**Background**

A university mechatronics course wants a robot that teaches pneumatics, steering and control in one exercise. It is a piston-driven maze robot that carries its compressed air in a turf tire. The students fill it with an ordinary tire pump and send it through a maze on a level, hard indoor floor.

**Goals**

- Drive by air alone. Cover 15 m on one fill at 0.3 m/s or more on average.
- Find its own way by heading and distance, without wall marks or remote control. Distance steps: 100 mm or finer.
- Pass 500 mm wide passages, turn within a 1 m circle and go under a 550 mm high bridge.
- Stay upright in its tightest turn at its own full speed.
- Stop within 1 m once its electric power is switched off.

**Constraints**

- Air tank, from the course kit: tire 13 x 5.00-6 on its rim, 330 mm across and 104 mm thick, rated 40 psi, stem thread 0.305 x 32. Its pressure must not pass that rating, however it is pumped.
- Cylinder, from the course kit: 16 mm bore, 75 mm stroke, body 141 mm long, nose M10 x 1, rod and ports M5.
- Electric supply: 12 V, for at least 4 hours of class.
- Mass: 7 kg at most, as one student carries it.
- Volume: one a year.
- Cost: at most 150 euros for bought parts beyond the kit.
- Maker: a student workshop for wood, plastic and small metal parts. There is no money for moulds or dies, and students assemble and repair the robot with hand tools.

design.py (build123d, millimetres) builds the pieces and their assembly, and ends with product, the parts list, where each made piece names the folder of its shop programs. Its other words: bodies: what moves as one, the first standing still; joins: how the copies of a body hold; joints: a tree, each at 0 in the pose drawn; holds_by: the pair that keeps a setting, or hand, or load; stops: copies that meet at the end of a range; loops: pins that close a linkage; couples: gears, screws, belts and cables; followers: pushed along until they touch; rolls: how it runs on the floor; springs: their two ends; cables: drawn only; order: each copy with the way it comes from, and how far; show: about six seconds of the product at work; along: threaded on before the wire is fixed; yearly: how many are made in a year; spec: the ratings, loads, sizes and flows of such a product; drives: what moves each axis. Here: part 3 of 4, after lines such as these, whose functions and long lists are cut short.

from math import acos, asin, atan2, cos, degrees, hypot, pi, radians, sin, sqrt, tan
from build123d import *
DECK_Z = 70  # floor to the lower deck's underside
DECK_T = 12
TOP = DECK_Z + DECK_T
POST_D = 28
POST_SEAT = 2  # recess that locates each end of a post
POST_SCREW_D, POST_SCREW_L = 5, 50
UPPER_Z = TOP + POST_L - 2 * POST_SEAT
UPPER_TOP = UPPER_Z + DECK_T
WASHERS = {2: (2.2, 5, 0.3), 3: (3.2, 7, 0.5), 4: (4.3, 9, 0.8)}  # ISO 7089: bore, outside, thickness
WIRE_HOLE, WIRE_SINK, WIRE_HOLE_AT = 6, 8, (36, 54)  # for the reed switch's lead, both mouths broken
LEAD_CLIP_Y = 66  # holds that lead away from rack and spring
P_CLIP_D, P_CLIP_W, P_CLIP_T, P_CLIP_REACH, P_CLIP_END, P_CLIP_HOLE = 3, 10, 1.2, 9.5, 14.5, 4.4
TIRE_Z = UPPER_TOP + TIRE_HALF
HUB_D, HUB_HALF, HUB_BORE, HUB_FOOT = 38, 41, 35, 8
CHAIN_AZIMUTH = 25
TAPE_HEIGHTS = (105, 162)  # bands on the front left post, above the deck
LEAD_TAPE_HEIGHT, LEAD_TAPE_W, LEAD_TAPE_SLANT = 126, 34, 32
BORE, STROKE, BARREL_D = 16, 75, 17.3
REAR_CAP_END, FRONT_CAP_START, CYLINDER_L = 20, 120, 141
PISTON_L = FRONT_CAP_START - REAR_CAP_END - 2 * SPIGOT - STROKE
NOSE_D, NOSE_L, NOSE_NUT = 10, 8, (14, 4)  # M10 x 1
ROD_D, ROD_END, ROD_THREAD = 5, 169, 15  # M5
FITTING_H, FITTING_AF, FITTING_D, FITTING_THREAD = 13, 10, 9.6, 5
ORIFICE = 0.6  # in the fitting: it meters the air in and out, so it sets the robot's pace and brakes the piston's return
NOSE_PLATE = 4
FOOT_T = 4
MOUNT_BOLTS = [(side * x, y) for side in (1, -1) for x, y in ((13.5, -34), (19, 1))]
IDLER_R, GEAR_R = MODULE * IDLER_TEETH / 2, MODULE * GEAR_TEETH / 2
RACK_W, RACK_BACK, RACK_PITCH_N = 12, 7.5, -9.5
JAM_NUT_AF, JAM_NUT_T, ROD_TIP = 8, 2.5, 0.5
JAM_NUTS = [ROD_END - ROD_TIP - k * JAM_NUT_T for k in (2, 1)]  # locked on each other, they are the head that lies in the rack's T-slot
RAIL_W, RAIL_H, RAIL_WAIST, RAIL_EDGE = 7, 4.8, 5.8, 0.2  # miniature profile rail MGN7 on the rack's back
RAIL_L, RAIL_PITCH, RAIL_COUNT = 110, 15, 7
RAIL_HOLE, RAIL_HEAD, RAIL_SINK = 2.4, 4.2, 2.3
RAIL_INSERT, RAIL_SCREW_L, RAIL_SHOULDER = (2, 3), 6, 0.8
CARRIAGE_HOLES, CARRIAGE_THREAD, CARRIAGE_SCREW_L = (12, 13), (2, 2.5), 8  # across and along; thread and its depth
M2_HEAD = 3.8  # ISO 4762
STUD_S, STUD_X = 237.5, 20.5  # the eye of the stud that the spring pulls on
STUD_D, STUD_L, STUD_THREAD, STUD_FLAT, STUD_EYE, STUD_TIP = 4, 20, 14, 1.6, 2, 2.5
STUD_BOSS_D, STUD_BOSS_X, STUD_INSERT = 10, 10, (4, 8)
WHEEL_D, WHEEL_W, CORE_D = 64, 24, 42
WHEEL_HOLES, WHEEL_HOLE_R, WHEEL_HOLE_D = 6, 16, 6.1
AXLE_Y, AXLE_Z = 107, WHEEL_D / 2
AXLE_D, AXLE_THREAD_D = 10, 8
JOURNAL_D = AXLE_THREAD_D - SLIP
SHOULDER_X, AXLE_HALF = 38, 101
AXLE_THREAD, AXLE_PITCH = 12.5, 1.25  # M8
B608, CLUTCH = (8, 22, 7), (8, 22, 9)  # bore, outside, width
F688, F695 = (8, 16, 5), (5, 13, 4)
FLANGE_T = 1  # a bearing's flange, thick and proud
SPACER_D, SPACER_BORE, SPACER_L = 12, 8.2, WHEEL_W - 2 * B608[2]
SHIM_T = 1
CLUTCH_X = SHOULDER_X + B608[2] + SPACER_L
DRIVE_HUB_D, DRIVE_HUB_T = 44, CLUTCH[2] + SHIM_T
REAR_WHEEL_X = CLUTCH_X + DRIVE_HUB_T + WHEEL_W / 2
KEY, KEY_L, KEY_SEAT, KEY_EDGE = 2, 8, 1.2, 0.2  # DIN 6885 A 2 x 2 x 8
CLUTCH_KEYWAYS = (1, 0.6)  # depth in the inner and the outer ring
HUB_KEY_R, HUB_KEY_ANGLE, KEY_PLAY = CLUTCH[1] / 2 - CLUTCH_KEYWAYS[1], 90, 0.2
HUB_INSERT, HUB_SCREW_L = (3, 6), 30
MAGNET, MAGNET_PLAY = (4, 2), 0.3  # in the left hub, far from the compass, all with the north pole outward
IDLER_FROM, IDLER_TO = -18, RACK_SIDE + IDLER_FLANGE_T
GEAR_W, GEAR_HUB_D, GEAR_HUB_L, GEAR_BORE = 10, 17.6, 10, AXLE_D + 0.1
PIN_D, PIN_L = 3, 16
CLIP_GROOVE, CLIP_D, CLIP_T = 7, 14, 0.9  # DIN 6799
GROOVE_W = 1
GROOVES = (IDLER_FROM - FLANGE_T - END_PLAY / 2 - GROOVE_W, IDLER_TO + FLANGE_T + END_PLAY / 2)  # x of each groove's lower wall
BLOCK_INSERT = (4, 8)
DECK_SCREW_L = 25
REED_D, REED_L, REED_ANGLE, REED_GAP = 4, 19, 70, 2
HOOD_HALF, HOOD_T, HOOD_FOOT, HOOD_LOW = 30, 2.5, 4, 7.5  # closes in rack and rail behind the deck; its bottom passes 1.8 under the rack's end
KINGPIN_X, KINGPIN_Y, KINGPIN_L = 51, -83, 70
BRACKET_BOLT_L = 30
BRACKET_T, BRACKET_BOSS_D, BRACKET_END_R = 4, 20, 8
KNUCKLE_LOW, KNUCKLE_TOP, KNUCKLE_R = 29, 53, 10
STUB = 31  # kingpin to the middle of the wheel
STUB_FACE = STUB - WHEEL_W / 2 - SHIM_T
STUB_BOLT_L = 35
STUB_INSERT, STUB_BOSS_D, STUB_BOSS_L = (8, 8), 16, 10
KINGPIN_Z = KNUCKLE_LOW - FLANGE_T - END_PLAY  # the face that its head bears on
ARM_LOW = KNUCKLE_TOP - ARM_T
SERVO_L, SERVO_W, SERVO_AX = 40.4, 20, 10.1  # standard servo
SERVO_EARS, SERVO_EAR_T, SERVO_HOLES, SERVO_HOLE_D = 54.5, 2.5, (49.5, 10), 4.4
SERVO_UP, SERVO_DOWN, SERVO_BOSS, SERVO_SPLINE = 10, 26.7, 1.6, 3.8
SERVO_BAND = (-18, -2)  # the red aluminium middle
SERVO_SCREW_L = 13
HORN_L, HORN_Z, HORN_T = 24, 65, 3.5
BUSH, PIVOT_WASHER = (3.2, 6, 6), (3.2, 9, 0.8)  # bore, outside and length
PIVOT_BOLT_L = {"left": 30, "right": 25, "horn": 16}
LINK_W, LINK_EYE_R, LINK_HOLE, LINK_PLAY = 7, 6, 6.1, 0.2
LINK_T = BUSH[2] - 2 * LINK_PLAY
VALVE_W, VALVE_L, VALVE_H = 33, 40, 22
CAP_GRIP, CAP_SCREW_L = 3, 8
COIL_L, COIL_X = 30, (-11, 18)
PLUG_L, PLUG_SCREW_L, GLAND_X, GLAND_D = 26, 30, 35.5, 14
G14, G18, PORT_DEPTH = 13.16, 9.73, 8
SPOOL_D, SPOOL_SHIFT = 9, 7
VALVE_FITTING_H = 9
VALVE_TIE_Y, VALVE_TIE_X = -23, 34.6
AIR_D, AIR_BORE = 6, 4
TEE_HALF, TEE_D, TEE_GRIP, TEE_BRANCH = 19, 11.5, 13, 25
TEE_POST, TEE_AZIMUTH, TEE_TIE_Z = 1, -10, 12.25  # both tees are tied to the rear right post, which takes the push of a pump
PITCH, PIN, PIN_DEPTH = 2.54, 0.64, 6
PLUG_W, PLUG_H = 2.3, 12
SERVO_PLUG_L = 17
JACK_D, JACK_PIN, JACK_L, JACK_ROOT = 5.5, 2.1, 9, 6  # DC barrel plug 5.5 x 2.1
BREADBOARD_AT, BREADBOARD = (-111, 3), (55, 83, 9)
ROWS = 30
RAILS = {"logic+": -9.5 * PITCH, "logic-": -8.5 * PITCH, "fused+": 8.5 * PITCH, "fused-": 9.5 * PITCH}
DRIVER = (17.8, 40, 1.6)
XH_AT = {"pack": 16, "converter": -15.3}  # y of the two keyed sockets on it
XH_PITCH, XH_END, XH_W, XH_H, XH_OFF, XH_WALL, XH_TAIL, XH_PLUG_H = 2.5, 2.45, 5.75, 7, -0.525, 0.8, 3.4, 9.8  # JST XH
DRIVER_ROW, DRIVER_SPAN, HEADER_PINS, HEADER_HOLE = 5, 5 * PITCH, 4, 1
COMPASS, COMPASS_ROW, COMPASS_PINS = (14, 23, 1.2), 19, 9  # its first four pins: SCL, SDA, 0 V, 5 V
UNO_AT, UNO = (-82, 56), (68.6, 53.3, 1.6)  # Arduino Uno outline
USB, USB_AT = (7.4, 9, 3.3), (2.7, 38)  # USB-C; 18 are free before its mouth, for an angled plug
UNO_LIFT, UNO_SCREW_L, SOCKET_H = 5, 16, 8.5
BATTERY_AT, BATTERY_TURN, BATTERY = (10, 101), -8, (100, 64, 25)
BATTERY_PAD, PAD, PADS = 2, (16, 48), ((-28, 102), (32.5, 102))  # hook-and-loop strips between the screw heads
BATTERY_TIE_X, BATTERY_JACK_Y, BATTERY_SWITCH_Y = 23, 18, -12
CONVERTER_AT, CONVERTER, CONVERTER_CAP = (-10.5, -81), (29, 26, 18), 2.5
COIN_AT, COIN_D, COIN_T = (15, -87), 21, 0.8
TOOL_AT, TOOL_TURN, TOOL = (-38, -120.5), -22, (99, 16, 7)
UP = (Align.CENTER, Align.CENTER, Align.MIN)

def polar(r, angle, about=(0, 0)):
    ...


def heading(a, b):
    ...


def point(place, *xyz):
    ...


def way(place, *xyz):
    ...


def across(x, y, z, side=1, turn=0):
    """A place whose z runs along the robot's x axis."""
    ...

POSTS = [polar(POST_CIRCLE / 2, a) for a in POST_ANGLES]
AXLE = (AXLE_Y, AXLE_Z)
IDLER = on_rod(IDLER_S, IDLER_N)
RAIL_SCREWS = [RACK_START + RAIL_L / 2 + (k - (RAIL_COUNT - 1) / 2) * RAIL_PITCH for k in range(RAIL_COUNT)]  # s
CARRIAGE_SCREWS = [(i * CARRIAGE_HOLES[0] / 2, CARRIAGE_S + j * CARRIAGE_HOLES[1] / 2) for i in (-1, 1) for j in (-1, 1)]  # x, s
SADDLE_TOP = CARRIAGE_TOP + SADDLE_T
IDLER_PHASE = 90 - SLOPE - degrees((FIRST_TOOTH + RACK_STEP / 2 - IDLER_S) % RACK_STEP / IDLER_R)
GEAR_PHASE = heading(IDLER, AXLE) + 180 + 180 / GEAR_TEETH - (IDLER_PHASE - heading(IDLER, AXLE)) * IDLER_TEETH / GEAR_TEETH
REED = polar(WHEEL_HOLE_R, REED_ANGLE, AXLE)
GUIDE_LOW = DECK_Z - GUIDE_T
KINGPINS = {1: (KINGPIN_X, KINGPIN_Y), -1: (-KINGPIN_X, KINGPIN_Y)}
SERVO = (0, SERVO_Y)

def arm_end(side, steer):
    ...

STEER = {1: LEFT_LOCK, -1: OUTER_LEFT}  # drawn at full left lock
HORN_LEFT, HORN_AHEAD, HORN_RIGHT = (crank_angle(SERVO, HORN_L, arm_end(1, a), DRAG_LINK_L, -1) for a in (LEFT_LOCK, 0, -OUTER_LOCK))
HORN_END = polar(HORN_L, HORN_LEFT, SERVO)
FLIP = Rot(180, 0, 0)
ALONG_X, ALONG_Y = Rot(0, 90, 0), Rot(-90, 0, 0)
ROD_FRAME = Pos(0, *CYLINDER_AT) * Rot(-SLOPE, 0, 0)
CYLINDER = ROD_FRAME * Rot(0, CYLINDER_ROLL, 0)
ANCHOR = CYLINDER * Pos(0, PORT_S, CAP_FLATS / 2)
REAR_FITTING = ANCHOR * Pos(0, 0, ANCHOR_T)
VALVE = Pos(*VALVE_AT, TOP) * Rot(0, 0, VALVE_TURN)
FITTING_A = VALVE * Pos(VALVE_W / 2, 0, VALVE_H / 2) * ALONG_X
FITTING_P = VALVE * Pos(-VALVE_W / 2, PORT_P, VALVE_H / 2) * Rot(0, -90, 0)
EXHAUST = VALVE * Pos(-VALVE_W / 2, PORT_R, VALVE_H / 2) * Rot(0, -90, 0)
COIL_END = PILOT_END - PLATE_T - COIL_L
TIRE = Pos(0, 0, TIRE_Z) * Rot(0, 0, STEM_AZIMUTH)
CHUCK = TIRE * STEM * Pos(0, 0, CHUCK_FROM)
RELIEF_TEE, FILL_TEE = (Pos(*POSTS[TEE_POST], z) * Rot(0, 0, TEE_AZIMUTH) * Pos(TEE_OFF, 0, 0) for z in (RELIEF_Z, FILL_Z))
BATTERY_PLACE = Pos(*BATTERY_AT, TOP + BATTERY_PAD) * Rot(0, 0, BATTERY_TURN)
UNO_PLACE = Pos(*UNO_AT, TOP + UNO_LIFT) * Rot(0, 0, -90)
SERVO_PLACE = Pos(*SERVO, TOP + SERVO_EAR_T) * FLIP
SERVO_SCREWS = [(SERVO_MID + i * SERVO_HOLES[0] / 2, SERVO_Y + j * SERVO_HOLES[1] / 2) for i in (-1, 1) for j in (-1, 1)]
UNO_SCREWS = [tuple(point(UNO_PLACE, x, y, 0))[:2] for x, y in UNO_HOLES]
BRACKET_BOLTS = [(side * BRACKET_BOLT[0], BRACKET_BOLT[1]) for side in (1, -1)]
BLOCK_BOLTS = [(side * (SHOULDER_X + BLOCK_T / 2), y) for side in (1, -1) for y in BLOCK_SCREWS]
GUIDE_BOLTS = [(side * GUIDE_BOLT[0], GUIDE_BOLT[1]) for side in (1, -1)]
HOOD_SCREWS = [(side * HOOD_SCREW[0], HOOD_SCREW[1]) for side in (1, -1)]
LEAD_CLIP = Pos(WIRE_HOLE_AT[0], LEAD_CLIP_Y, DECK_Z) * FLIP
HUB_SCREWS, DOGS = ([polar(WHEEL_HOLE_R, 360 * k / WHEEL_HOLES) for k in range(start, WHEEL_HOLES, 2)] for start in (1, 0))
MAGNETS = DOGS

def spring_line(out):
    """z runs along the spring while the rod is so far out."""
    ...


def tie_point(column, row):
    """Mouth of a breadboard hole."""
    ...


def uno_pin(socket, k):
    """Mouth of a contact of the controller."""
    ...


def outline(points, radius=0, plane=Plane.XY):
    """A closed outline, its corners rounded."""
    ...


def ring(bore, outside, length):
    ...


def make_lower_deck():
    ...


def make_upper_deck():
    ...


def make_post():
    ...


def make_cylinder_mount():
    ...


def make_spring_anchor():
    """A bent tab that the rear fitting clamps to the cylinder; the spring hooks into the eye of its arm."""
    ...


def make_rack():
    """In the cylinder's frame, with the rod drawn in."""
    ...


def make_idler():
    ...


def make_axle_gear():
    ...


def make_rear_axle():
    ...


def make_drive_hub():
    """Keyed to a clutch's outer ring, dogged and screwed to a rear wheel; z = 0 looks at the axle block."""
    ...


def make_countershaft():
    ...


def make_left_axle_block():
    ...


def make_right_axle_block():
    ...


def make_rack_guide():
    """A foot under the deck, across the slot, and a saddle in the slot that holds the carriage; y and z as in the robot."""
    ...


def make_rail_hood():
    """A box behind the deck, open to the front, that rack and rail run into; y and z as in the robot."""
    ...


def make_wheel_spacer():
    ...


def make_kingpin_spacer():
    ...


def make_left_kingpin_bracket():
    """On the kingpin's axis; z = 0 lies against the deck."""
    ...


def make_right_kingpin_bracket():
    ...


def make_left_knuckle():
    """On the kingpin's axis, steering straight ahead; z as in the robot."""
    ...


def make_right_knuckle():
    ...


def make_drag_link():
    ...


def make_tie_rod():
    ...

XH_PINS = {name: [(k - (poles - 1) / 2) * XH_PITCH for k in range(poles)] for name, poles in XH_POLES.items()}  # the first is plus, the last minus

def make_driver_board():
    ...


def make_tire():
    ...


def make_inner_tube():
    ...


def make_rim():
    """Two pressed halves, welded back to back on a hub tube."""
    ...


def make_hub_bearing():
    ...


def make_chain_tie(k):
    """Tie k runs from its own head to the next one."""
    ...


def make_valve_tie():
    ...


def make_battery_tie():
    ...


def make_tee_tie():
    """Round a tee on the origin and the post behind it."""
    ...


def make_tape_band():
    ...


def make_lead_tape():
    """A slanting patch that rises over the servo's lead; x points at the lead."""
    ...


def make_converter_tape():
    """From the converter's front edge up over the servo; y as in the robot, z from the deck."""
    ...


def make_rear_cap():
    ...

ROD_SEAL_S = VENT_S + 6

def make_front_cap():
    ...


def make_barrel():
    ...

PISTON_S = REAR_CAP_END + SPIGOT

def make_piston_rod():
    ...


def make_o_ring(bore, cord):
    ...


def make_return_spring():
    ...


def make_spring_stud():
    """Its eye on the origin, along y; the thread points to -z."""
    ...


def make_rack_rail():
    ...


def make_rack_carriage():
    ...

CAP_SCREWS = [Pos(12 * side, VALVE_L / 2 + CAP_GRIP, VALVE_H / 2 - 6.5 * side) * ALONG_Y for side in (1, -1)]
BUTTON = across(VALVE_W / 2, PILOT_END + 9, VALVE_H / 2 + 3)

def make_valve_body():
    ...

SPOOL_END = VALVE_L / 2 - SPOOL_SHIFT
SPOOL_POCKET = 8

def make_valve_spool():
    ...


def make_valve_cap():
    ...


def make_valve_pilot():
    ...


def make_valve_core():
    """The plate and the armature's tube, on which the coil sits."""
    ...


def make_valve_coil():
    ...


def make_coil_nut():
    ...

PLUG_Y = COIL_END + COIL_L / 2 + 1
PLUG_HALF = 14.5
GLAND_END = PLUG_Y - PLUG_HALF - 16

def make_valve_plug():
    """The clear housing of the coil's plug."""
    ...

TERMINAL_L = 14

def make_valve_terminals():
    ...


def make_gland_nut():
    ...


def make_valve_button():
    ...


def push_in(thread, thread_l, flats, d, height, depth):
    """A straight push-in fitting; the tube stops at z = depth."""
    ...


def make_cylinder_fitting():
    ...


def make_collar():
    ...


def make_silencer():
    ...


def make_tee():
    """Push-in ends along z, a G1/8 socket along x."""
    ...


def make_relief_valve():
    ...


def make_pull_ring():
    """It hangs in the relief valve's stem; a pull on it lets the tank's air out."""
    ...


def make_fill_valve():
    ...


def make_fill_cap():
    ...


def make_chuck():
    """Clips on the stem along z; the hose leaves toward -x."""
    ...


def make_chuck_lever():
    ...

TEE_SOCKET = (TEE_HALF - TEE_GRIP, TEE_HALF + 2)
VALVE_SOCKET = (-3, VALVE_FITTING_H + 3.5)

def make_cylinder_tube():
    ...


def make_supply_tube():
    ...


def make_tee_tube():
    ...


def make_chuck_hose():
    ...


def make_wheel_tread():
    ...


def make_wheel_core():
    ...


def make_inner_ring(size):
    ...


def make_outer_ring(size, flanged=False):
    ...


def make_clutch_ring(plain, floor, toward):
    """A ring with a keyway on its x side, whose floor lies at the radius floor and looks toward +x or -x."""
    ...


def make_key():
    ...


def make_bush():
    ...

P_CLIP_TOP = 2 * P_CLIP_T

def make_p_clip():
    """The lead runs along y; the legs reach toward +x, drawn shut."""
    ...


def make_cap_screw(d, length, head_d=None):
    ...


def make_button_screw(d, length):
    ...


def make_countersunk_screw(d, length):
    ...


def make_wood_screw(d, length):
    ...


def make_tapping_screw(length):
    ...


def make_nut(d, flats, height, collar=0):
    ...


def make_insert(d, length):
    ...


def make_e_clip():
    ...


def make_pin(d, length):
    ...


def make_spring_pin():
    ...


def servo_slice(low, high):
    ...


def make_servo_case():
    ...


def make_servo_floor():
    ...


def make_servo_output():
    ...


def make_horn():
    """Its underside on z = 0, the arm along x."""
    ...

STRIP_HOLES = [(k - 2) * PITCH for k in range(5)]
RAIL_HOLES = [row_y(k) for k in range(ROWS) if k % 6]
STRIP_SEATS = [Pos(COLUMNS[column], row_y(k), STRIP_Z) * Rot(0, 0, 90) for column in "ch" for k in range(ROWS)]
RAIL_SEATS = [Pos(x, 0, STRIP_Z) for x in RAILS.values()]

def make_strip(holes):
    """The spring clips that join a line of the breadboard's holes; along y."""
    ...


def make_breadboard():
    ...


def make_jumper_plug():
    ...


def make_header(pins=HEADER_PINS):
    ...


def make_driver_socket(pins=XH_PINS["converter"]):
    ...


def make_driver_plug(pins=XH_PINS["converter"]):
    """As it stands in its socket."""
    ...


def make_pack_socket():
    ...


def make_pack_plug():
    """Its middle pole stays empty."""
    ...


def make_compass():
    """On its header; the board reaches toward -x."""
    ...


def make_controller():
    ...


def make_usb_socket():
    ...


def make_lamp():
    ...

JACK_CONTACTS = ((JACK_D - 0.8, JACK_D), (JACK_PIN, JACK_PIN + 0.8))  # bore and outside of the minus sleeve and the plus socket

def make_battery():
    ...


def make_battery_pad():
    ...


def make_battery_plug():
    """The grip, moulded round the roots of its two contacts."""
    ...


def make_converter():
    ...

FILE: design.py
def make_converter_cap():
    with BuildPart() as cap:
        with BuildSketch():
            RectangleRounded(CONVERTER[1], CONVERTER[2] - 2, 1.5)
        extrude(amount=CONVERTER_CAP)
        Cone(4.5, 3, CONVERTER_CAP + 3, align=UP)
    return cap.part


def make_servo_plug():
    with BuildPart() as plug:
        Box(9.5, 4, SERVO_PLUG_L, align=UP)
        with Locations((0, 2, 6)):
            with GridLocations(PITCH, 0, 3, 1):
                Box(1.4, 1, 4, mode=Mode.SUBTRACT)
    return plug.part


def make_lead_plug():
    """The converter's three-pin plug in its shrink sleeve."""
    with BuildPart() as plug:
        Box(7.6, 2.6, 10, align=UP)
        with BuildSketch(Plane.XY.offset(10)):
            Ellipse(3.8, 2.2)
        with BuildSketch(Plane.XY.offset(22)):
            Ellipse(2.4, 1.8)
        loft()
    return plug.part


def make_pocket_tool():
    """A folded multi-tool that lies loose on the deck."""
    length, width, height = TOOL
    with BuildPart() as tool:
        with BuildSketch():
            RectangleRounded(length, width, 4)
        extrude(amount=height)
        chamfer(tool.edges().group_by(Axis.Z)[-1], 0.8)
        with Locations((length / 2 - 11, 0, height)):
            Box(14, width - 7, 2 * height, mode=Mode.SUBTRACT)  # lanyard eye
        with Locations((4, -3.2, height), (4, 0, height), (4, 3.2, height)):
            Box(50, 1.4, 5, mode=Mode.SUBTRACT)  # between the folded blades
        with Locations((-length / 2 + 14, 2.5, height), (-length / 2 + 26, -2, height)):
            Box(9, 6, 3, mode=Mode.SUBTRACT)
        with Locations((-length / 2 + 6, -3, height), (length / 2 - 22, -5.5, height), (-length / 2 + 21, 4.5, height)):
            Cylinder(2, 1.6)  # rivets
        jaws = ((4, -6), (-5, -7.5), (-13, -4), (-14, 0), (-8, -1.5), (-4, 0), (-9, 4.5), (-15, 6), (-14, 8), (-4, 7), (4, 5))
        extrude(outline([(x - length / 2, y) for x, y in jaws], 0.6), height - 2, dir=(0, 0, 1))
    return tool.part


# ================================================================ wiring
CONTACTS = {
    "fused from": tie_point("j", DRIVER_ROW + 3), "fused to": tie_point("fused+", 21), "ground from": tie_point("j", DRIVER_ROW), "ground to": tie_point("fused-", 16),
    "vin from": tie_point("fused+", 27), "vin to": uno_pin("power", 7), "gnd from": tie_point("fused-", 29), "gnd to": uno_pin("power", 5),
    "coil +": tie_point("i", DRIVER_ROW + 3), "coil -": tie_point("j", DRIVER_ROW + 2),
    "gate from": uno_pin("low", 5), "gate to": tie_point("i", DRIVER_ROW + 1),
    "5 V from": uno_pin("power", 4), "5 V to": tie_point("logic+", 3), "0 V from": uno_pin("high", 3), "0 V to": tie_point("logic-", 27),
    "compass + from": tie_point("logic+", 8), "compass + to": tie_point("j", COMPASS_ROW + 3), "compass - from": tie_point("logic-", 14), "compass - to": tie_point("i", COMPASS_ROW + 2),
    "sda from": uno_pin("analog", 4), "sda to": tie_point("j", COMPASS_ROW + 1), "scl from": uno_pin("analog", 5), "scl to": tie_point("i", COMPASS_ROW),
    "servo": uno_pin("high", 8), "reed": uno_pin("low", 4), "reed gnd": uno_pin("power", 6),
}
SERVO_PLUG = Location(Plane(origin=(-82, -96.5, TOP + 66), z_dir=(14, -2, -10), x_dir=(10, 0, 14)))
LEAD_PLUG = SERVO_PLUG * Pos(0, 0, SERVO_PLUG_L + 0.6)
BATTERY_PLUG = BATTERY_PLACE * across(-BATTERY[0] / 2, BATTERY_JACK_Y, BATTERY[2] / 2, -1)
CONVERTER_ENDS = {side: across(CONVERTER_AT[0] + side * CONVERTER[0] / 2, CONVERTER_AT[1], TOP + CONVERTER[2] / 2, side) for side in (1, -1)}
REED_PLACE = across(CLUTCH_X - REED_GAP, *REED, -1)
DRIVER_PLACE = Pos((tie_point("d", DRIVER_ROW) + tie_point("g", DRIVER_ROW + HEADER_PINS - 1)) / 2)
XH_PLACES = {name: DRIVER_PLACE * Pos(0, y, PITCH + DRIVER[2]) for name, y in XH_AT.items()}
RISE = Vector(0, 0, 1)


def plug_end(name):
    return CONTACTS[name] + RISE * PLUG_H, RISE


def outlet(place, x, y, z):
    return point(place, x, y, z), way(place, 0, 0, 1)


def wire(colour, start, via, end, d=1.4, shift=(0, 0, 0)):
    """A lead between two ends (point, way out) through points (x, y, height above the deck)."""
    points = [start[0], *[Vector(x, y, TOP + h) + Vector(shift) for x, y, h in via], end[0]]
    ways = [start[1], *[((b - a).normalized() + (c - b).normalized()).normalized() for a, b, c in zip(points, points[1:], points[2:])], -end[1]]
    return {"d": d, "finish": f"{colour} plastic", "through": [["frame", list(p), list(w)] for p, w in zip(points, ways)]}


def jumper(colour, name, height, lean=(0, 0), belly=6):
    """A jumper that stands in an arch."""
    a, b = plug_end(f"{name} from"), plug_end(f"{name} to")
    mid, along, low = (a[0] + b[0]) / 2, (b[0] - a[0]) / 2, (a[0].Z + b[0].Z) / 2 - TOP
    reach = along.length + belly
    knee = max(height - reach, (height + low) / 2)
    arch = [(-reach, knee, 0.6), (0, height, 1), (reach, knee, 0.6)]
    return wire(colour, a, [(mid.X + along.X / along.length * t + lean[0] * f, mid.Y + along.Y / along.length * t + lean[1] * f, h) for t, h, f in arch], b)


def round_post(angle, height, out=0.9):
    return (*polar(POST_D / 2 + out, angle, POSTS[2]), height)

def make_cables():
    coil_end = VALVE * Pos(COIL_X[1] + TERMINAL_L, PLUG_Y - 4, VALVE_H / 2) * ALONG_X
    gland = [(*tuple(point(VALVE, GLAND_X + dx, y, 0))[:2], VALVE_H / 2) for dx, y in ((1.5, PLUG_Y - 10), (0, PLUG_Y - PLUG_HALF - 4), (0, GLAND_END))]
    coil = gland + [(114, -62, 10), (96, -57, 8), (72, -57, 8), (44, -51, 8), (27, -42, 22), (15, -44, 43), (0, -46, 52.5), (-22, -37, 53), (-45, -30, 50), (-72, -27, 44), (-90, -24, 35)]
    pack = [(-66, 126, 22), (-58, 112, 46), (-47, 92, 68), (-47, 70, 80), (-60, 57, 82), (-78, 52, 78), (-97, 36, 64), (-109, 12, 48)]
    servo = [(18, -59, 28), (15, -66, 35), (3, -70, 35), (-14, -75, 34), (-48, -90, 28), (-72, -96, 28)]
    servo += [round_post(a, h, 1.6) for a, h in ((-125, 31), (-180, 39), (-235, 52), (-290, 68), (-345, 84), (-395, 92), (-445, 103), (-500, 122), (-555, 139), (-610, 148), (-665, 149), (-715, 144))]
    servo += [round_post(a, h) for a, h in ((-755, 137), (-780, 124), (-797, 108))] + [round_post(-825, 92, 3), (-87, -96, 77)]
    power = [(19, -81, 11), (23, -79, 20), (15, -82, 30), (-2, -91, 37), (-18, -98, 38), (-36, -101, 38)]
    feed = [(-39, -79, 12), (-46, -68, 32), (-58, -53, 54), (-80, -43, 60), (-104, -35, 46)]
    clipped = [(WIRE_HOLE_AT[0], LEAD_CLIP_Y + y, -DECK_T - P_CLIP_T - P_CLIP_D / 2) for y in (12, 6, 0, -6)]
    reed = [(28.5, 105, -32), (32, 90, -20), *clipped, (*WIRE_HOLE_AT, -8), (*WIRE_HOLE_AT, 4), (30, 56, 20), (8, 54, 43), (-20, 49, 56)]
    cables = [
        wire("red", outlet(BATTERY_PLUG, 0, 0.9, 20), pack, outlet(XH_PLACES["pack"], XH_PINS["pack"][0], 0, XH_PLUG_H), 1.8, (-0.6, 0, -1.2)),
        wire("black", outlet(BATTERY_PLUG, 0, -0.9, 20), pack, outlet(XH_PLACES["pack"], XH_PINS["pack"][-1], 0, XH_PLUG_H), 1.8, (0.6, 0, 1.2)),
        jumper("red", "compass +", 70, (6, 4)), jumper("black", "compass -", 74, (6, 0)),
        jumper("red", "fused", 88, (-8, -4)), jumper("black", "ground", 58, (-4, 0)),
        jumper("red", "vin", 72, (4, 14), 10), jumper("black", "gnd", 56, (2, 14)),
        jumper("red", "5 V", 92, (0, 4), 2), jumper("black", "0 V", 60, (0, 22), 2),
        jumper("green", "sda", 58, (-14, 0)), jumper("blue", "scl", 48, (-4, 0)), jumper("red", "gate", 66, (-8, 12), 2),
        wire("red", outlet(CONVERTER_ENDS[-1], 1, 0, CONVERTER_CAP + 3), feed, outlet(XH_PLACES["converter"], XH_PINS["converter"][0], 0, XH_PLUG_H), 1.8, (1, 1, 0)),
        wire("black", outlet(CONVERTER_ENDS[-1], -1, 0, CONVERTER_CAP + 3), feed, outlet(XH_PLACES["converter"], XH_PINS["converter"][-1], 0, XH_PLUG_H), 1.8, (-2, -2, 0)),
        wire("yellow", outlet(CONVERTER_ENDS[1], -1, 0, CONVERTER_CAP + 3), power, outlet(LEAD_PLUG, 0.9, 0, 22), 2),
        wire("black", outlet(CONVERTER_ENDS[1], 1, 0, CONVERTER_CAP + 3), power, outlet(LEAD_PLUG, -0.9, 0, 22), 1.8, (-1, 2, -1)),
        wire("red", outlet(coil_end, 0.7, 0, 0), coil, plug_end("coil +"), 1.2, (0, 0, -0.65)),
        wire("#7a6fe0", outlet(coil_end, -0.7, 0, 0), coil, plug_end("coil -"), 1.2, (0, 0, 0.65)),
        wire("light grey", outlet(LEAD_PLUG, 3, 0, 10), [(-52, -97, 50), (-52, -82, 56), (-59, -62, 57), (-64, -39, 58), (-61, -9, 58), (-47, 14, 50)], plug_end("servo")),
        wire("black", outlet(REED_PLACE, 0.7, 0, REED_L), reed + [(-33, 34, 55), (-32, 13, 44)], plug_end("reed"), 1.2, (0.7, 0, 0)),
        wire("black", outlet(REED_PLACE, -0.7, 0, REED_L), reed + [(-47, 42, 58), (-70, 24, 48)], plug_end("reed gnd"), 1.2, (-0.7, 0, 0)),
    ]
    for k in (1, 0, -1):
        pin = [["frame", list(point(place, PITCH * k, 0, z)), list(way(place, 0, 0, 1))] for place, z in ((SERVO_PLUG, SERVO_PLUG_L - 1), (LEAD_PLUG, 1))]
        cables.append({"d": PIN, "finish": "brass", "through": pin})
    grommet = SERVO_PLACE * across(SERVO_AX + 1.5, 0, 4 - SERVO_DOWN)
    for k, colour in zip((1, 0, -1), ("white", "red", "black")):
        start, end = outlet(grommet, 1.3 * k, 0, 0), (point(SERVO_PLUG, PITCH * k, 0, 10), way(SERVO_PLUG, 0, 0, -1))
        cables.append(wire(colour, start, servo, end, 1.3, (0, 0, 1.4 * k)))
    return cables


# ================================================================ assembly
if __name__ == "__main__":
    SIDES = (1, -1)
    post, spacer, king_spacer = make_post(), make_wheel_spacer(), make_kingpin_spacer()
    wood_screw, deck_screw = make_wood_screw(POST_SCREW_D, POST_SCREW_L), make_countersunk_screw(4, DECK_SCREW_L)
    mount_bolt, nut_m3, nut_m4, nut_m5 = make_button_screw(4, DECK_SCREW_L), make_nut(3, 5.5, 2.4, 1.6), make_nut(4, 7, 3.2, 1.8), make_nut(5, 8, 4.7)
    washer_m3, washer_m4, pivot_washer, bush = ring(*WASHERS[3]), ring(*WASHERS[4]), ring(*PIVOT_WASHER), make_bush()
    kingpin, bracket_bolt, stub_bolt = make_cap_screw(5, KINGPIN_L), make_button_screw(5, BRACKET_BOLT_L), make_button_screw(8, STUB_BOLT_L)
    stub_insert, axle_nut, shim = make_insert(*STUB_INSERT), make_nut(8, 13, 6.8, 2.4), ring(8, SPACER_D, SHIM_T)
    inner_608, outer_608 = make_inner_ring(B608), make_outer_ring(B608)
    inner_clutch, outer_clutch = make_clutch_ring(make_inner_ring(CLUTCH), CLUTCH[0] / 2 + CLUTCH_KEYWAYS[0], -1), make_clutch_ring(make_outer_ring(CLUTCH), HUB_KEY_R, 1)
    inner_695, outer_695 = make_inner_ring(F695), make_outer_ring(F695, True)
    inner_688, outer_688 = make_inner_ring(F688), make_outer_ring(F688, True)
    tread, core, clip, magnet, pad = make_wheel_tread(), make_wheel_core(), make_e_clip(), make_pin(*MAGNET), make_battery_pad()
    drive_hub, key, hub_insert, hub_screw, block_insert = make_drive_hub(), make_key(), make_insert(*HUB_INSERT), make_button_screw(HUB_INSERT[0], HUB_SCREW_L), make_insert(*BLOCK_INSERT)
    servo_screw, uno_screw, uno_spacer = make_tapping_screw(SERVO_SCREW_L), make_tapping_screw(UNO_SCREW_L), ring(3.2, 6, UNO_LIFT)
    hub_bearing, tape_band, tee, tee_tie, collar = make_hub_bearing(), make_tape_band(), make_tee(), make_tee_tie(), make_collar()
    valve_fitting, valve_screw = push_in(G14, 7, 14, 11.8, VALVE_FITTING_H, VALVE_SOCKET[0]), make_cap_screw(3, CAP_SCREW_L)
    rod_nut, rail_insert, washer_m2 = make_nut(ROD_D, JAM_NUT_AF, JAM_NUT_T), make_insert(*RAIL_INSERT), ring(*WASHERS[2])
    rail_screw, carriage_screw = make_cap_screw(RAIL_INSERT[0], RAIL_SCREW_L, M2_HEAD), make_cap_screw(CARRIAGE_THREAD[0], CARRIAGE_SCREW_L, M2_HEAD)
    contact_strip, supply_strip = make_strip(STRIP_HOLES), make_strip(RAIL_HOLES)
    plug, header, lamp, capacitor, converter_cap = make_jumper_plug(), make_header(), make_lamp(), make_pin(6.3, 6), make_converter_cap()

    chain = Pos(0, 0, TIRE_Z) * Rot(0, 0, CHAIN_AZIMUTH) * Rot(90, 0, 0)
    knuckles = {side: Pos(*KINGPINS[side]) * Rot(0, 0, STEER[side]) for side in SIDES}
    stubs = {side: knuckles[side] * across(0, 0, AXLE_Z, side) for side in SIDES}
    ends = {side: across(0, *AXLE, side, REED_ANGLE) for side in SIDES}
    wheels = [stubs[side] * Pos(0, 0, STUB) for side in SIDES] + [ends[side] * Pos(0, 0, REAR_WHEEL_X) for side in SIDES]
    seats_608 = [wheel * turn * Pos(0, 0, SPACER_L / 2) for wheel in wheels for turn in (FLIP, Pos())] + [ends[side] * Pos(0, 0, SHOULDER_X) for side in SIDES]
    hubs = [ends[side] * Pos(0, 0, CLUTCH_X) for side in SIDES]
    outer_clutches = [hub * Rot(0, 0, HUB_KEY_ANGLE) for hub in hubs]
    inner_clutches = [across(side * CLUTCH_X, *AXLE, side, GEAR_PHASE) for side in SIDES]
    king_seats = [knuckles[side] * place for side in SIDES for place in (Pos(0, 0, KINGPIN_Z), Pos(0, 0, KNUCKLE_TOP + FLANGE_T) * FLIP)]
    idler_seats = [across(IDLER_FROM - FLANGE_T, *IDLER), across(IDLER_TO + FLANGE_T, *IDLER, -1)]
    gear = across(IDLER_FROM + GEAR_W, *AXLE, -1, GEAR_PHASE)
    eyes = {side: arm_end(side, STEER[side]) for side in SIDES}
    under = {"left": Pos(*eyes[1], ARM_LOW - BUSH[2]), "right": Pos(*eyes[-1], ARM_LOW - BUSH[2]), "horn": Pos(*HORN_END, HORN_Z - 2 * BUSH[2])}  # the foot of each pivot's stack
    over = [Pos(*eyes[1], KNUCKLE_TOP + BUSH[2]), Pos(*eyes[-1], KNUCKLE_TOP)]
    pivot_head = FLIP * Pos(0, 0, PIVOT_WASHER[2])
    screw_seats = [Pos(*p, TOP + SERVO_EAR_T) for p in SERVO_SCREWS] + [LEAD_CLIP * Pos(P_CLIP_REACH, 0, P_CLIP_TOP)] + [Pos(*p, DECK_Z - HOOD_FOOT) * FLIP for p in HOOD_SCREWS]
    nut_seats = [Pos(*p, TOP + FOOT_T) for p in MOUNT_BOLTS] + [Pos(*p, GUIDE_LOW) * FLIP for p in GUIDE_BOLTS]
    bolt_seats = [Pos(*p, DECK_Z) * FLIP for p in MOUNT_BOLTS]
    along_rod = ROD_FRAME * ALONG_Y
    spool = VALVE * Pos(0, 0, VALVE_H / 2)
    stud_boss = ROD_FRAME * across(STUD_BOSS_X, STUD_S, 0)
    rail_seats = [ROD_FRAME * Pos(0, s, RACK_BACK) for s in RAIL_SCREWS]
    saddle_seats = [ROD_FRAME * Pos(*p, SADDLE_TOP) for p in CARRIAGE_SCREWS]
    hub_seats = [hub * Pos(*p, DRIVE_HUB_T + WHEEL_W) for hub in hubs for p in HUB_SCREWS]
    on_uno = UNO_PLACE * Pos(0, 0, UNO[2])

    assembly = Compound(children=[
        Pos(0, 0, DECK_Z) * make_lower_deck(),  # Lower deck-1
        Pos(0, 0, UPPER_Z) * make_upper_deck(),  # Upper deck-1
        *[Pos(*p, TOP - POST_SEAT) * post for p in POSTS],  # Post
        *[Pos(*p, 0) * place * wood_screw for place in (Pos(0, 0, DECK_Z + 0.2) * FLIP, Pos(0, 0, UPPER_TOP - 0.2)) for p in POSTS],  # Post screw
        TIRE * make_tire(),  # Tire-1
        TIRE * make_inner_tube(),  # Inner tube-1
        TIRE * make_rim(),  # Rim-1
        *[TIRE * turn * Pos(0, 0, HUB_HALF) * hub_bearing for turn in (Pos(), FLIP)],  # Hub bearing
        chain * make_chain_tie(0),  # Short tire tie-1
        chain * make_chain_tie(1),  # Top tire tie-1
        chain * make_chain_tie(2),  # Left tire tie-1
        chain * make_chain_tie(3),  # Right tire tie-1
        *[Pos(*POSTS[3], TOP + h) * tape_band for h in TAPE_HEIGHTS],  # Tape band
        Pos(*POSTS[2], TOP + LEAD_TAPE_HEIGHT) * Rot(0, 0, -60) * make_lead_tape(),  # Lead tape-1
        Pos(0, 0, TOP) * make_cylinder_mount(),  # Cylinder mount-1
        *[place * washer_m4 for place in nut_seats + bolt_seats],  # Washer M4
        *[place * Pos(0, 0, WASHERS[4][2]) * mount_bolt for place in bolt_seats],  # Mount bolt
        *[place * Pos(0, 0, WASHERS[4][2]) * nut_m4 for place in nut_seats],  # Lock nut M4
        CYLINDER * make_rear_cap(),  # Cylinder rear cap-1
        CYLINDER * make_barrel(),  # Cylinder barrel-1
        CYLINDER * make_front_cap(),  # Cylinder front cap-1
        CYLINDER * make_piston_rod(),  # Piston rod-1
        along_rod * Pos(0, 0, PISTON_S + PISTON_L / 2) * make_o_ring(12.4, 2),  # Piston seal-1
        along_rod * Pos(0, 0, ROD_SEAL_S) * make_o_ring(4.8, 1.5),  # Rod seal-1
        along_rod * Pos(0, 0, CYLINDER_L + NOSE_PLATE) * make_nut(NOSE_D, *NOSE_NUT),  # Nose nut-1
        *[along_rod * Pos(0, 0, s) * rod_nut for s in JAM_NUTS],  # Rod nut
        REAR_FITTING * make_cylinder_fitting(),  # Cylinder fitting-1
        REAR_FITTING * Pos(0, 0, FITTING_H) * collar,  # Orange collar-1
        ANCHOR * make_spring_anchor(),  # Spring anchor-1
        spring_line(0) * make_return_spring(),  # Return spring-1
        ROD_FRAME * make_rack(),  # Rack-1
        *[place * rail_insert for place in rail_seats],  # Rail insert
        ROD_FRAME * make_rack_rail(),  # Rack rail-1
        *[place * Pos(0, 0, RAIL_H - RAIL_SINK) * rail_screw for place in rail_seats],  # Rail screw
        stud_boss * make_insert(*STUD_INSERT),  # Stud insert-1
        stud_boss * Pos(0, 0, STUD_X - STUD_BOSS_X) * make_spring_stud(),  # Spring stud-1
        stud_boss * make_nut(STUD_D, 7, 3.2),  # Stud nut-1
        make_rack_guide(),  # Rack guide-1
        make_rail_hood(),  # Rail hood-1
        ROD_FRAME * make_rack_carriage(),  # Rack carriage-1
        *[place * washer_m2 for place in saddle_seats],  # Washer M2
        *[place * Pos(0, 0, WASHERS[2][2]) * carriage_screw for place in saddle_seats],  # Carriage screw
        *[Pos(*p, TOP - 0.12) * deck_screw for p in BLOCK_BOLTS + GUIDE_BOLTS],  # Deck screw
        Pos(SHOULDER_X, 0, 0) * make_left_axle_block(),  # Left axle block-1
        Pos(-SHOULDER_X, 0, 0) * make_right_axle_block(),  # Right axle block-1
        *[Pos(*p, DECK_Z) * block_insert for p in BLOCK_BOLTS],  # Block insert
        across(0, *IDLER) * make_countershaft(),  # Countershaft-1
        *[across(x + (GROOVE_W - CLIP_T) / 2, *IDLER, 1, 90) * clip for x in GROOVES],  # Shaft clip
        across(IDLER_FROM, *IDLER, 1, IDLER_PHASE) * make_idler(),  # Idler-1
        *[place * inner_688 for place in idler_seats],  # Idler inner ring
        *[place * outer_688 for place in idler_seats],  # Idler outer ring
        across(0, *AXLE, -1, GEAR_PHASE) * make_rear_axle(),  # Rear axle-1
        gear * make_axle_gear(),  # Axle gear-1
        gear * across(-PIN_L / 2, 0, GEAR_W + GEAR_HUB_L / 2) * make_spring_pin(),  # Gear pin-1
        *[place * tread for place in wheels],  # Wheel tread
        *[place * core for place in wheels],  # Wheel core
        *[place * inner_608 for place in seats_608],  # Bearing inner ring
        *[place * outer_608 for place in seats_608],  # Bearing outer ring
        *[place * inner_clutch for place in inner_clutches],  # Clutch inner ring
        *[place * outer_clutch for place in outer_clutches],  # Clutch outer ring
        *[place * Pos(JOURNAL_D / 2 - KEY_SEAT, 0, CLUTCH[2] / 2) * ALONG_X * key for place in inner_clutches],  # Clutch key
        *[place * Pos(HUB_KEY_R, 0, SHIM_T + KEY_L / 2) * ALONG_X * key for place in outer_clutches],  # Clutch key
        *[hub * drive_hub for hub in hubs],  # Drive hub
        *[hub * Pos(*p, DRIVE_HUB_T) * hub_insert for hub in hubs for p in HUB_SCREWS],  # Hub insert
        *[place * pivot_washer for place in hub_seats],  # Hub washer
        *[place * Pos(0, 0, PIVOT_WASHER[2]) * hub_screw for place in hub_seats],  # Hub screw
        *[place * Pos(0, 0, -SPACER_L / 2) * spacer for place in wheels],  # Wheel spacer
        *[hub * Pos(0, 0, -SPACER_L) * spacer for hub in hubs],  # Wheel spacer
        *[wheel * turn * Pos(0, 0, WHEEL_W / 2) * shim for wheel in wheels for turn in (FLIP, Pos())],  # Shim
        *[wheel * Pos(0, 0, WHEEL_W / 2 + SHIM_T) * shim for wheel in wheels[:2]],  # Shim
        *[wheel * Pos(0, 0, WHEEL_W / 2 + SHIM_T) * axle_nut for wheel in wheels[2:]],  # Axle nut
        *[hubs[0] * Pos(*p) * magnet for p in MAGNETS],  # Wheel magnet
        REED_PLACE * make_pin(REED_D, REED_L),  # Reed switch-1
        LEAD_CLIP * make_p_clip(),  # Lead clip-1
        Pos(*KINGPINS[1], DECK_Z) * make_left_kingpin_bracket(),  # Left kingpin bracket-1
        Pos(*KINGPINS[-1], DECK_Z) * make_right_kingpin_bracket(),  # Right kingpin bracket-1
        *[Pos(*p, DECK_Z - BRACKET_T) * FLIP * bracket_bolt for p in BRACKET_BOLTS],  # Bracket bolt
        *[Pos(*KINGPINS[side], KINGPIN_Z) * FLIP * kingpin for side in SIDES],  # Kingpin
        *[Pos(*p, TOP) * nut_m5 for p in [*BRACKET_BOLTS, *KINGPINS.values()]],  # Nut M5
        knuckles[1] * make_left_knuckle(),  # Left knuckle-1
        knuckles[-1] * make_right_knuckle(),  # Right knuckle-1
        *[place * inner_695 for place in king_seats],  # Kingpin inner ring
        *[place * outer_695 for place in king_seats],  # Kingpin outer ring
        *[place * Pos(0, 0, F695[2]) * king_spacer for place in king_seats[::2]],  # Kingpin spacer
        *[stubs[side] * Pos(0, 0, STUB_FACE) * stub_insert for side in SIDES],  # Stub insert
        *[wheel * Pos(0, 0, WHEEL_W / 2 + 2 * SHIM_T) * stub_bolt for wheel in wheels[:2]],  # Stub axle
        *[place * bush for place in (*under.values(), Pos(*HORN_END, HORN_Z - BUSH[2]), Pos(*eyes[1], KNUCKLE_TOP))],  # Pivot bush
        *[place * pivot_washer for place in (*[foot * FLIP for foot in under.values()], *over)],  # Pivot washer
        under["left"] * pivot_head * make_button_screw(3, PIVOT_BOLT_L["left"]),  # Left pivot bolt-1
        under["right"] * pivot_head * make_button_screw(3, PIVOT_BOLT_L["right"]),  # Right pivot bolt-1
        under["horn"] * pivot_head * make_button_screw(3, PIVOT_BOLT_L["horn"]),  # Horn pivot bolt-1
        *[top * Pos(0, 0, PIVOT_WASHER[2]) * nut_m3 for top in over],  # Lock nut M3
        Pos(*eyes[-1], ARM_LOW - LINK_PLAY - LINK_T) * Rot(0, 0, heading(eyes[-1], eyes[1])) * make_tie_rod(),  # Tie rod-1
        Pos(*HORN_END, KNUCKLE_TOP + LINK_PLAY) * Rot(0, 0, heading(HORN_END, eyes[1])) * make_drag_link(),  # Drag link-1
        SERVO_PLACE * make_servo_case(),  # Servo case-1
        SERVO_PLACE * servo_slice(*SERVO_BAND),  # Servo middle-1
        SERVO_PLACE * make_servo_floor(),  # Servo floor-1
        SERVO_PLACE * make_servo_output(),  # Servo output-1
        *[place * washer_m3 for place in screw_seats],  # Washer M3
        *[place * Pos(0, 0, WASHERS[3][2]) * servo_screw for place in screw_seats],  # Tapping screw
        Pos(*SERVO, HORN_Z) * Rot(0, 0, HORN_LEFT) * make_horn(),  # Servo horn-1
        Pos(*SERVO, HORN_Z) * FLIP * make_button_screw(3, 8),  # Horn screw-1
        VALVE * make_valve_body(),  # Valve body-1
        VALVE * make_valve_cap(),  # Valve cap-1
        VALVE * make_valve_pilot(),  # Valve pilot-1
        VALVE * make_valve_core(),  # Valve core-1
        VALVE * make_valve_coil(),  # Valve coil-1
        VALVE * Pos(0, COIL_END, VALVE_H / 2) * Rot(90, 0, 0) * make_coil_nut(),  # Coil nut-1
        *[VALVE * place * valve_screw for place in CAP_SCREWS],  # Valve screw
        spool * make_valve_spool(),  # Valve spool-1
        spool * Pos(0, SPOOL_END - SPOOL_POCKET, 0) * ALONG_Y * ring(4.4, 5.4, SPOOL_POCKET + SPOOL_SHIFT),  # Spool spring-1
        VALVE * BUTTON * make_valve_button(),  # Valve button-1
        VALVE * make_valve_plug(),  # Valve plug-1
        VALVE * make_valve_terminals(),  # Valve terminals-1
        VALVE * across(COIL_X[1] + PLUG_L, PLUG_Y, VALVE_H / 2) * make_button_screw(3, PLUG_SCREW_L),  # Plug screw-1
        VALVE * Pos(GLAND_X, GLAND_END + 9, VALVE_H / 2) * Rot(90, 0, 0) * make_gland_nut(),  # Gland nut-1
        *[place * valve_fitting for place in (FITTING_A, FITTING_P)],  # Valve fitting
        *[place * Pos(0, 0, VALVE_FITTING_H) * collar for place in (FITTING_A, FITTING_P)],  # Black collar
        EXHAUST * make_silencer(),  # Silencer-1
        VALVE * Pos(0, VALVE_TIE_Y, 0) * Rot(90, 0, 0) * make_valve_tie(),  # Valve tie-1
        CHUCK * make_chuck(),  # Chuck-1
        CHUCK * make_chuck_lever(),  # Chuck lever-1
        *[place * tee for place in (RELIEF_TEE, FILL_TEE)],  # Tee
        *[place * Pos(0, 0, side * TEE_TIE_Z) * tee_tie for place in (RELIEF_TEE, FILL_TEE) for side in SIDES],  # Tee tie
        RELIEF_TEE * across(TEE_BRANCH, 0, 0) * make_relief_valve(),  # Relief valve-1
        RELIEF_TEE * across(TEE_BRANCH, 0, 0) * make_pull_ring(),  # Pull ring-1
        FILL_TEE * across(TEE_BRANCH, 0, 0) * make_fill_valve(),  # Fill valve-1
        FILL_TEE * across(TEE_BRANCH + 9, 0, 0) * make_fill_cap(),  # Fill cap-1
        make_chuck_hose(),  # Chuck hose-1
        RELIEF_TEE * Pos(0, 0, TEE_SOCKET[0]) * make_tee_tube(),  # Tee tube-1
        make_supply_tube(),  # Supply tube-1
        make_cylinder_tube(),  # Cylinder tube-1
        BATTERY_PLACE * make_battery(),  # Battery-1
        *[Pos(*p, TOP) * pad for p in PADS],  # Hook-and-loop pad
        BATTERY_PLUG * make_battery_plug(),  # Battery plug-1
        BATTERY_PLUG * Pos(0, 0, -JACK_L) * ring(*JACK_CONTACTS[0], JACK_L + JACK_ROOT),  # Minus contact-1
        BATTERY_PLUG * Pos(0, 0, -JACK_L) * ring(*JACK_CONTACTS[1], JACK_L + JACK_ROOT),  # Plus contact-1
        BATTERY_PLACE * across(BATTERY_TIE_X, 0, 0) * make_battery_tie(),  # Battery tie-1
        Pos(*CONVERTER_AT, TOP) * make_converter(),  # Converter-1
        *[CONVERTER_ENDS[side] * converter_cap for side in SIDES],  # Converter cap
        Pos(CONVERTER_AT[0], 0, TOP) * make_converter_tape(),  # Converter tape-1
        Pos(*COIN_AT, TOP) * make_pin(COIN_D, COIN_T),  # Hook-and-loop coin-1
        Pos(*BREADBOARD_AT, TOP) * make_breadboard(),  # Breadboard-1
        *[Pos(*BREADBOARD_AT, TOP) * place * contact_strip for place in STRIP_SEATS],  # Contact strip
        *[Pos(*BREADBOARD_AT, TOP) * place * supply_strip for place in RAIL_SEATS],  # Supply strip

        DRIVER_PLACE * Pos(0, 0, PITCH) * make_driver_board(),  # Driver board-1
        *[DRIVER_PLACE * Pos(side * DRIVER_SPAN / 2, 0, 0) * header for side in SIDES],  # Driver header
        XH_PLACES["converter"] * make_driver_socket(),  # Driver socket-1
        XH_PLACES["converter"] * make_driver_plug(),  # Driver plug-1
        XH_PLACES["pack"] * make_pack_socket(),  # Pack socket-1
        XH_PLACES["pack"] * make_pack_plug(),  # Pack plug-1
        Pos(tie_point("g", COMPASS_ROW + COMPASS_PINS // 2)) * make_compass(),  # Compass-1
        UNO_PLACE * make_controller(),  # Controller-1
        on_uno * Pos(*USB_AT) * make_usb_socket(),  # USB socket-1
        *[on_uno * Pos(x, 10, 0) * capacitor for x in (17.5, 24.3)],  # Controller capacitor
        *[on_uno * Pos(x, y, 0) * lamp for x, y in ((26, 34), (26, 38.5), (15, 40))],  # Amber lamp
        *[on_uno * Pos(x, y, 0) * lamp for x, y in ((55, 36), (56, 25))],  # Green lamp
        *[Pos(*p, TOP) * uno_spacer for p in UNO_SCREWS],  # Controller spacer
        *[Pos(*p, TOP + UNO_LIFT + UNO[2]) * uno_screw for p in UNO_SCREWS],  # Controller screw
        *[Pos(p) * plug for p in CONTACTS.values()],  # Jumper plug
        SERVO_PLUG * make_servo_plug(),  # Servo plug-1
        LEAD_PLUG * make_lead_plug(),  # Lead plug-1
        Pos(*TOOL_AT, TOP) * Rot(0, 0, TOOL_TURN) * make_pocket_tool(),  # Pocket tool-1
    ])


# ================================================================ product
def made(folder, material, finish):
    return {"folder": folder, "material": material, "finish": finish}


def bought(name, material, finish, grams, **more):
    return {"bought": name, "material": material, "finish": finish, "grams": grams, **more}


def thread(male, d, pitch, start, end):
    return {"male": male, "d": d, "pitch": pitch, "from": list(start), "to": list(end)}


def copies(name, *numbers):
    return [f"{name}-{k}" for k in numbers]


def first(name, count):
    return copies(name, *range(1, count + 1))


def rings(kind, k):
    return [f"{kind} inner ring-{k}", f"{kind} outer ring-{k}"]


def put(what, direction, travel):
    return {"put": [what] if isinstance(what, str) else what, "from": list(direction), "travel": travel}


def laid(what, how):
    return {"put": [what] if isinstance(what, str) else what, "in_place": how}


def hinge(name, on, moves, at, axis, **more):
    return {"name": name, "type": "hinge", "on": on, "moves": moves, "at": list(at), "axis": list(axis), **more}


X, Z = Vector(1, 0, 0), RISE
ROD_WAY, ROD_UP = way(ROD_FRAME, 0, 1, 0), way(ROD_FRAME, 0, 0, 1)
STUB_WAYS = {side: Vector(*polar(side, STEER[side]), 0) for side in (1, -1)}
KEY_WAY = Vector(0, *polar(1, GEAR_PHASE))
TEE_WAY = Vector(*polar(1, TEE_AZIMUTH), 0)
HAND = {1: "left", -1: "right"}
TANK = "turf tire 13 x 5.00-6, 4 ply, 40 psi, with inner tube on a steel rim"
AIR_CYLINDER = "air cylinder CJ2B16-75A with air cushions, 16 bore, 75 stroke, 7 bar"
AIR_VALVE = "pneumatic solenoid valve 3V210-08, 3/2, G1/4, 12 V DC 3 W, closed at rest, 1.5 to 8 bar"
HOBBY_SERVO = "hobby servo standard 60 g, digital, 180 deg, aluminium middle, 1.8 N m at 6 V"
SKATE_WHEEL = f"inline skate wheel 64 x 24, polyurethane 82A, flat core with {WHEEL_HOLES} holes of {WHEEL_HOLE_D} on a {2 * WHEEL_HOLE_R} circle"
UNO_BOARD = "controller board, Arduino Uno type with USB-C, 7 to 15 V"
PLUG_BOARD = "solderless breadboard, 400 points, self-adhesive"
BARREL_PLUG = "DC barrel plug 5.5 x 2.1, 2 poles, with red and black leads"
STEP_DOWN = "step-down converter 12 V to 6 V 3 A, potted"
AIR_CHUCK = "clip-on air chuck for tire valves, 6 mm hose"
SMALL_FITTING = f"push-in pneumatic fitting M5 with a fixed orifice of {ORIFICE} mm, 6 mm tube, 10 bar"
LARGE_FITTING = "push-in pneumatic fitting G1/4, 6 mm tube, 10 bar"
RELIEF_VALVE = "relief valve G1/8 with pull ring, set to 36 psi"  # the tank is filled to 32 psi; the valve is wide open by the tire's 40
PENNY_WASHER = "large or penny washer ISO7093 M3, 9 x 0.8, zinc steel"
FILL_VALVE = "tank fill valve G1/8, tire thread 0.305 x 32, with cap"
ONE_WAY = "one-way sprag clutch bearing CSK8PP, 8 x 22 x 9, a keyway in each ring, 2.5 N m"
PROFILE_RAIL = f"profile rail and carriage miniature 7 (MGN7H), long, black oxide, {RAIL_L} long, 1.37 kN"
PLUGS = first("Jumper plug", len(CONTACTS))
VALVE_PARTS = [f"{name}-1" for name in ("Valve body", "Valve cap", "Valve pilot", "Valve core", "Valve coil", "Valve spool", "Spool spring", "Valve button", "Valve plug", "Valve terminals", "Plug screw", "Gland nut", "Coil nut")] + first("Valve screw", 2)
UNO_PARTS = ["USB socket-1", *first("Controller capacitor", 2), *first("Amber lamp", 3), *first("Green lamp", 2)]
STRIPS = first("Contact strip", 2 * ROWS) + first("Supply strip", len(RAILS))
CYLINDER_PARTS = [f"{name}-1" for name in ("Cylinder rear cap", "Cylinder barrel", "Cylinder front cap", "Piston rod", "Piston seal", "Rod seal")]
CHAIN_TIES = [f"{name} tire tie-1" for name in ("Short", "Top", "Left", "Right")]
# 142 a stroke, and the coast until the next: 0.43 m/s at 80 strokes a minute against 1.1 N of drag.
# At 32 psi the orifice holds it to about 0.5 m/s, and to 0.55 at full lock, where it would tip at 0.8; with the air shut off it rolls out in about 0.6 m.
TRAVEL, COAST = STROKE * WHEEL_D / 2 / GEAR_R, 180
AHEAD = HORN_AHEAD - HORN_LEFT


def tube(length, grams):
    return bought(f"polyurethane air tube 6 x 4, 10 bar, {length} long", "TPU", "black plastic", grams, tube=AIR_D, flexible=True)


def tie(size, grams):
    return bought(f"cable tie {size}, nylon", "PA6", "black plastic", grams, flexible=True)


def tape():
    return bought("masking tape 24 mm, blue", "paper", "#1478e0 paint", 0.3, flexible=True)


def bearing(kind, name, inner_grams, outer_grams):
    return {f"{kind} inner ring": bought(name, "bearing steel 100Cr6", "steel", inner_grams), f"{kind} outer ring": bought(name, "bearing steel 100Cr6", "steel", outer_grams)}


def wheel_parts(k):
    return [f"Wheel tread-{k}", f"Wheel core-{k}"]


def wheel_steps(k, out):
    steps = [{"put": wheel_parts(k)}, put(rings("Bearing", 2 * k - 1), -out, 15), put(f"Wheel spacer-{k}", out, 25), put(rings("Bearing", 2 * k), out, 15)]
    return [put(f"Shim-{2 * k - 1}", out, 40), {"group": f"wheel {k}", "steps": steps}, put(f"@wheel {k}", out, 40), put(f"Shim-{2 * k}", out, 15)]


def knuckle_steps(side, k):
    out = STUB_WAYS[side]
    steps = [{"put": [f"{HAND[side].title()} knuckle-1"]}, put(f"Stub insert-{k}", out, 15), put(rings("Kingpin", 2 * k), Z, 10), put(f"Kingpin spacer-{k}", -Z, 30), put(rings("Kingpin", 2 * k - 1), -Z, 10),
             *wheel_steps(k, out), put(f"Shim-{k + 8}", out, 10), put(f"Stub axle-{k}", out, 45)]
    return {"group": f"{HAND[side]} knuckle", "steps": steps}


def pivot_steps(side, k):
    """One end of the tie rod; the left bolt takes the drag link too."""
    drag_link = [put("Pivot bush-5", Z, 20), put("Drag link-1", Z, 20)] if side > 0 else []
    return [put(f"Pivot bush-{k}", -Z, 10), put(f"@{HAND[side]} knuckle", Z, 20), put(f"Pivot washer-{k}", -Z, 10), put(f"{HAND[side].title()} pivot bolt-1", -Z, 35),
            *drag_link, put(f"Pivot washer-{k + 3}", Z, 15), put(f"Lock nut M3-{k}", Z, 15)]


def hub_parts(k):
    return [copies(name, 3 * k - 2, 3 * k - 1, 3 * k) for name in ("Hub insert", "Hub washer", "Hub screw")]


def rear_wheel_steps(side, k):
    out, (inserts, washers, screws) = X * side, hub_parts(k)
    magnets = [put(first("Wheel magnet", len(MAGNETS)), -out, 10)] if side > 0 else []
    hub = [{"put": [f"Drive hub-{k}"]}, put(inserts, out, 12), put(rings("Clutch", k), out, 15), put(f"Clutch key-{k + 2}", out, 15), *magnets]
    return [put(f"Wheel spacer-{k + 4}", out, 60), put(f"Clutch key-{k}", KEY_WAY, 10), {"group": f"{HAND[side]} hub", "steps": hub}, put(f"@{HAND[side]} hub", out, 50),
            *wheel_steps(k + 2, out), put(f"Axle nut-{k}", out, 15), put(washers, out, 15), put(screws, out, 35)]


def block_steps(side, k):
    steps = [{"put": [f"{HAND[side].title()} axle block-1"]}, put(copies("Block insert", 2 * k - 1, 2 * k), Z, 12), put(rings("Bearing", k + 8), X * -side, 12)]
    return {"group": f"{HAND[side]} block", "steps": steps + ([put("Reed switch-1", -X, 25)] if side > 0 else [])}


def stroke(k):
    """Air drives the rod out, and the clutches take the rear wheels with the axle; they overrun it while the spring draws the rod back."""
    start, end = k * (TRAVEL + COAST), (k + 1) * (TRAVEL + COAST)  # straight ahead
    return [{"move": {"valve": SPOOL_SHIFT}, "seconds": 0.1}, {"move": {"piston": STROKE, "roll": start + TRAVEL}, "seconds": 0.6, "steady": True},
            {"move": {"valve": 0, "piston": 0, "roll": end}, "seconds": 0.8}]


product = {
    "name": "Piston-driven maze robot with a tire as its air tank",
    "yearly": 1,
    "pieces": {
        "Lower deck": made("lower_deck", "MDF", "#c59a5e MDF"),
        "Upper deck": made("upper_deck", "plywood", "maple"),  # maple-faced, bare
        "Post": made("post", "beech", "beech"),
        "Cylinder mount": made("cylinder_mount", "PLA", "#1c3aa0 plastic"),
        "Spring anchor": made("spring_anchor", "stainless steel 304", "stainless steel"),
        "Rack": made("rack", "PLA", "black plastic"),
        "Rack guide": made("rack_guide", "PETG", "white plastic"),
        "Rail hood": made("rail_hood", "PETG", "white plastic"),
        "Idler": made("idler", "PETG", "white plastic"),
        "Axle gear": made("axle_gear", "PLA", "#1c3aa0 plastic"),
        "Left axle block": made("left_axle_block", "PLA", "black plastic"),
        "Right axle block": made("right_axle_block", "PLA", "black plastic"),
        "Rear axle": {**made("rear_axle", "stainless steel 303", "stainless steel"), "threads": [thread(True, AXLE_THREAD_D, AXLE_PITCH, (0, 0, side * AXLE_HALF), (0, 0, side * (AXLE_HALF - AXLE_THREAD))) for side in (1, -1)]},
        "Drive hub": made("drive_hub", "PETG", "black plastic"),
        "Countershaft": made("countershaft", "stainless steel 303", "stainless steel"),
        "Wheel spacer": made("wheel_spacer", "aluminium 6061-T6", "aluminium"),
        "Kingpin spacer": made("kingpin_spacer", "aluminium 6061-T6", "aluminium"),
        "Left kingpin bracket": made("left_kingpin_bracket", "PLA", "black plastic"),
        "Right kingpin bracket": made("right_kingpin_bracket", "PLA", "black plastic"),
        "Left knuckle": made("left_knuckle", "PLA", "black plastic"),
        "Right knuckle": made("right_knuckle", "PLA", "black plastic"),
        "Tie rod": made("tie_rod", "PETG", "white plastic"),
        "Drag link": made("drag_link", "PETG", "white plastic"),
        "Driver board": made("driver_board", "FR4", "#f2f2ee FR4"),
        "Tire": bought(TANK, "rubber NR", "black rubber", 1400),
        "Inner tube": bought(TANK, "rubber NR", "black rubber", 230),
        "Rim": bought(TANK, "steel DC01", "white paint", 900),
        "Hub bearing": bought(TANK, "steel", "zinc steel", 55),
        "Short tire tie": tie("4.8 x 150", 1.1), "Top tire tie": tie("4.8 x 200", 1.4), "Left tire tie": tie("4.8 x 350", 2.5), "Right tire tie": tie("4.8 x 350", 2.5),
        "Valve tie": tie("3.6 x 200", 0.9), "Battery tie": tie("3.6 x 300", 1), "Tee tie": tie("3.6 x 140", 0.6),
        "Tape band": tape(), "Lead tape": tape(), "Converter tape": tape(),
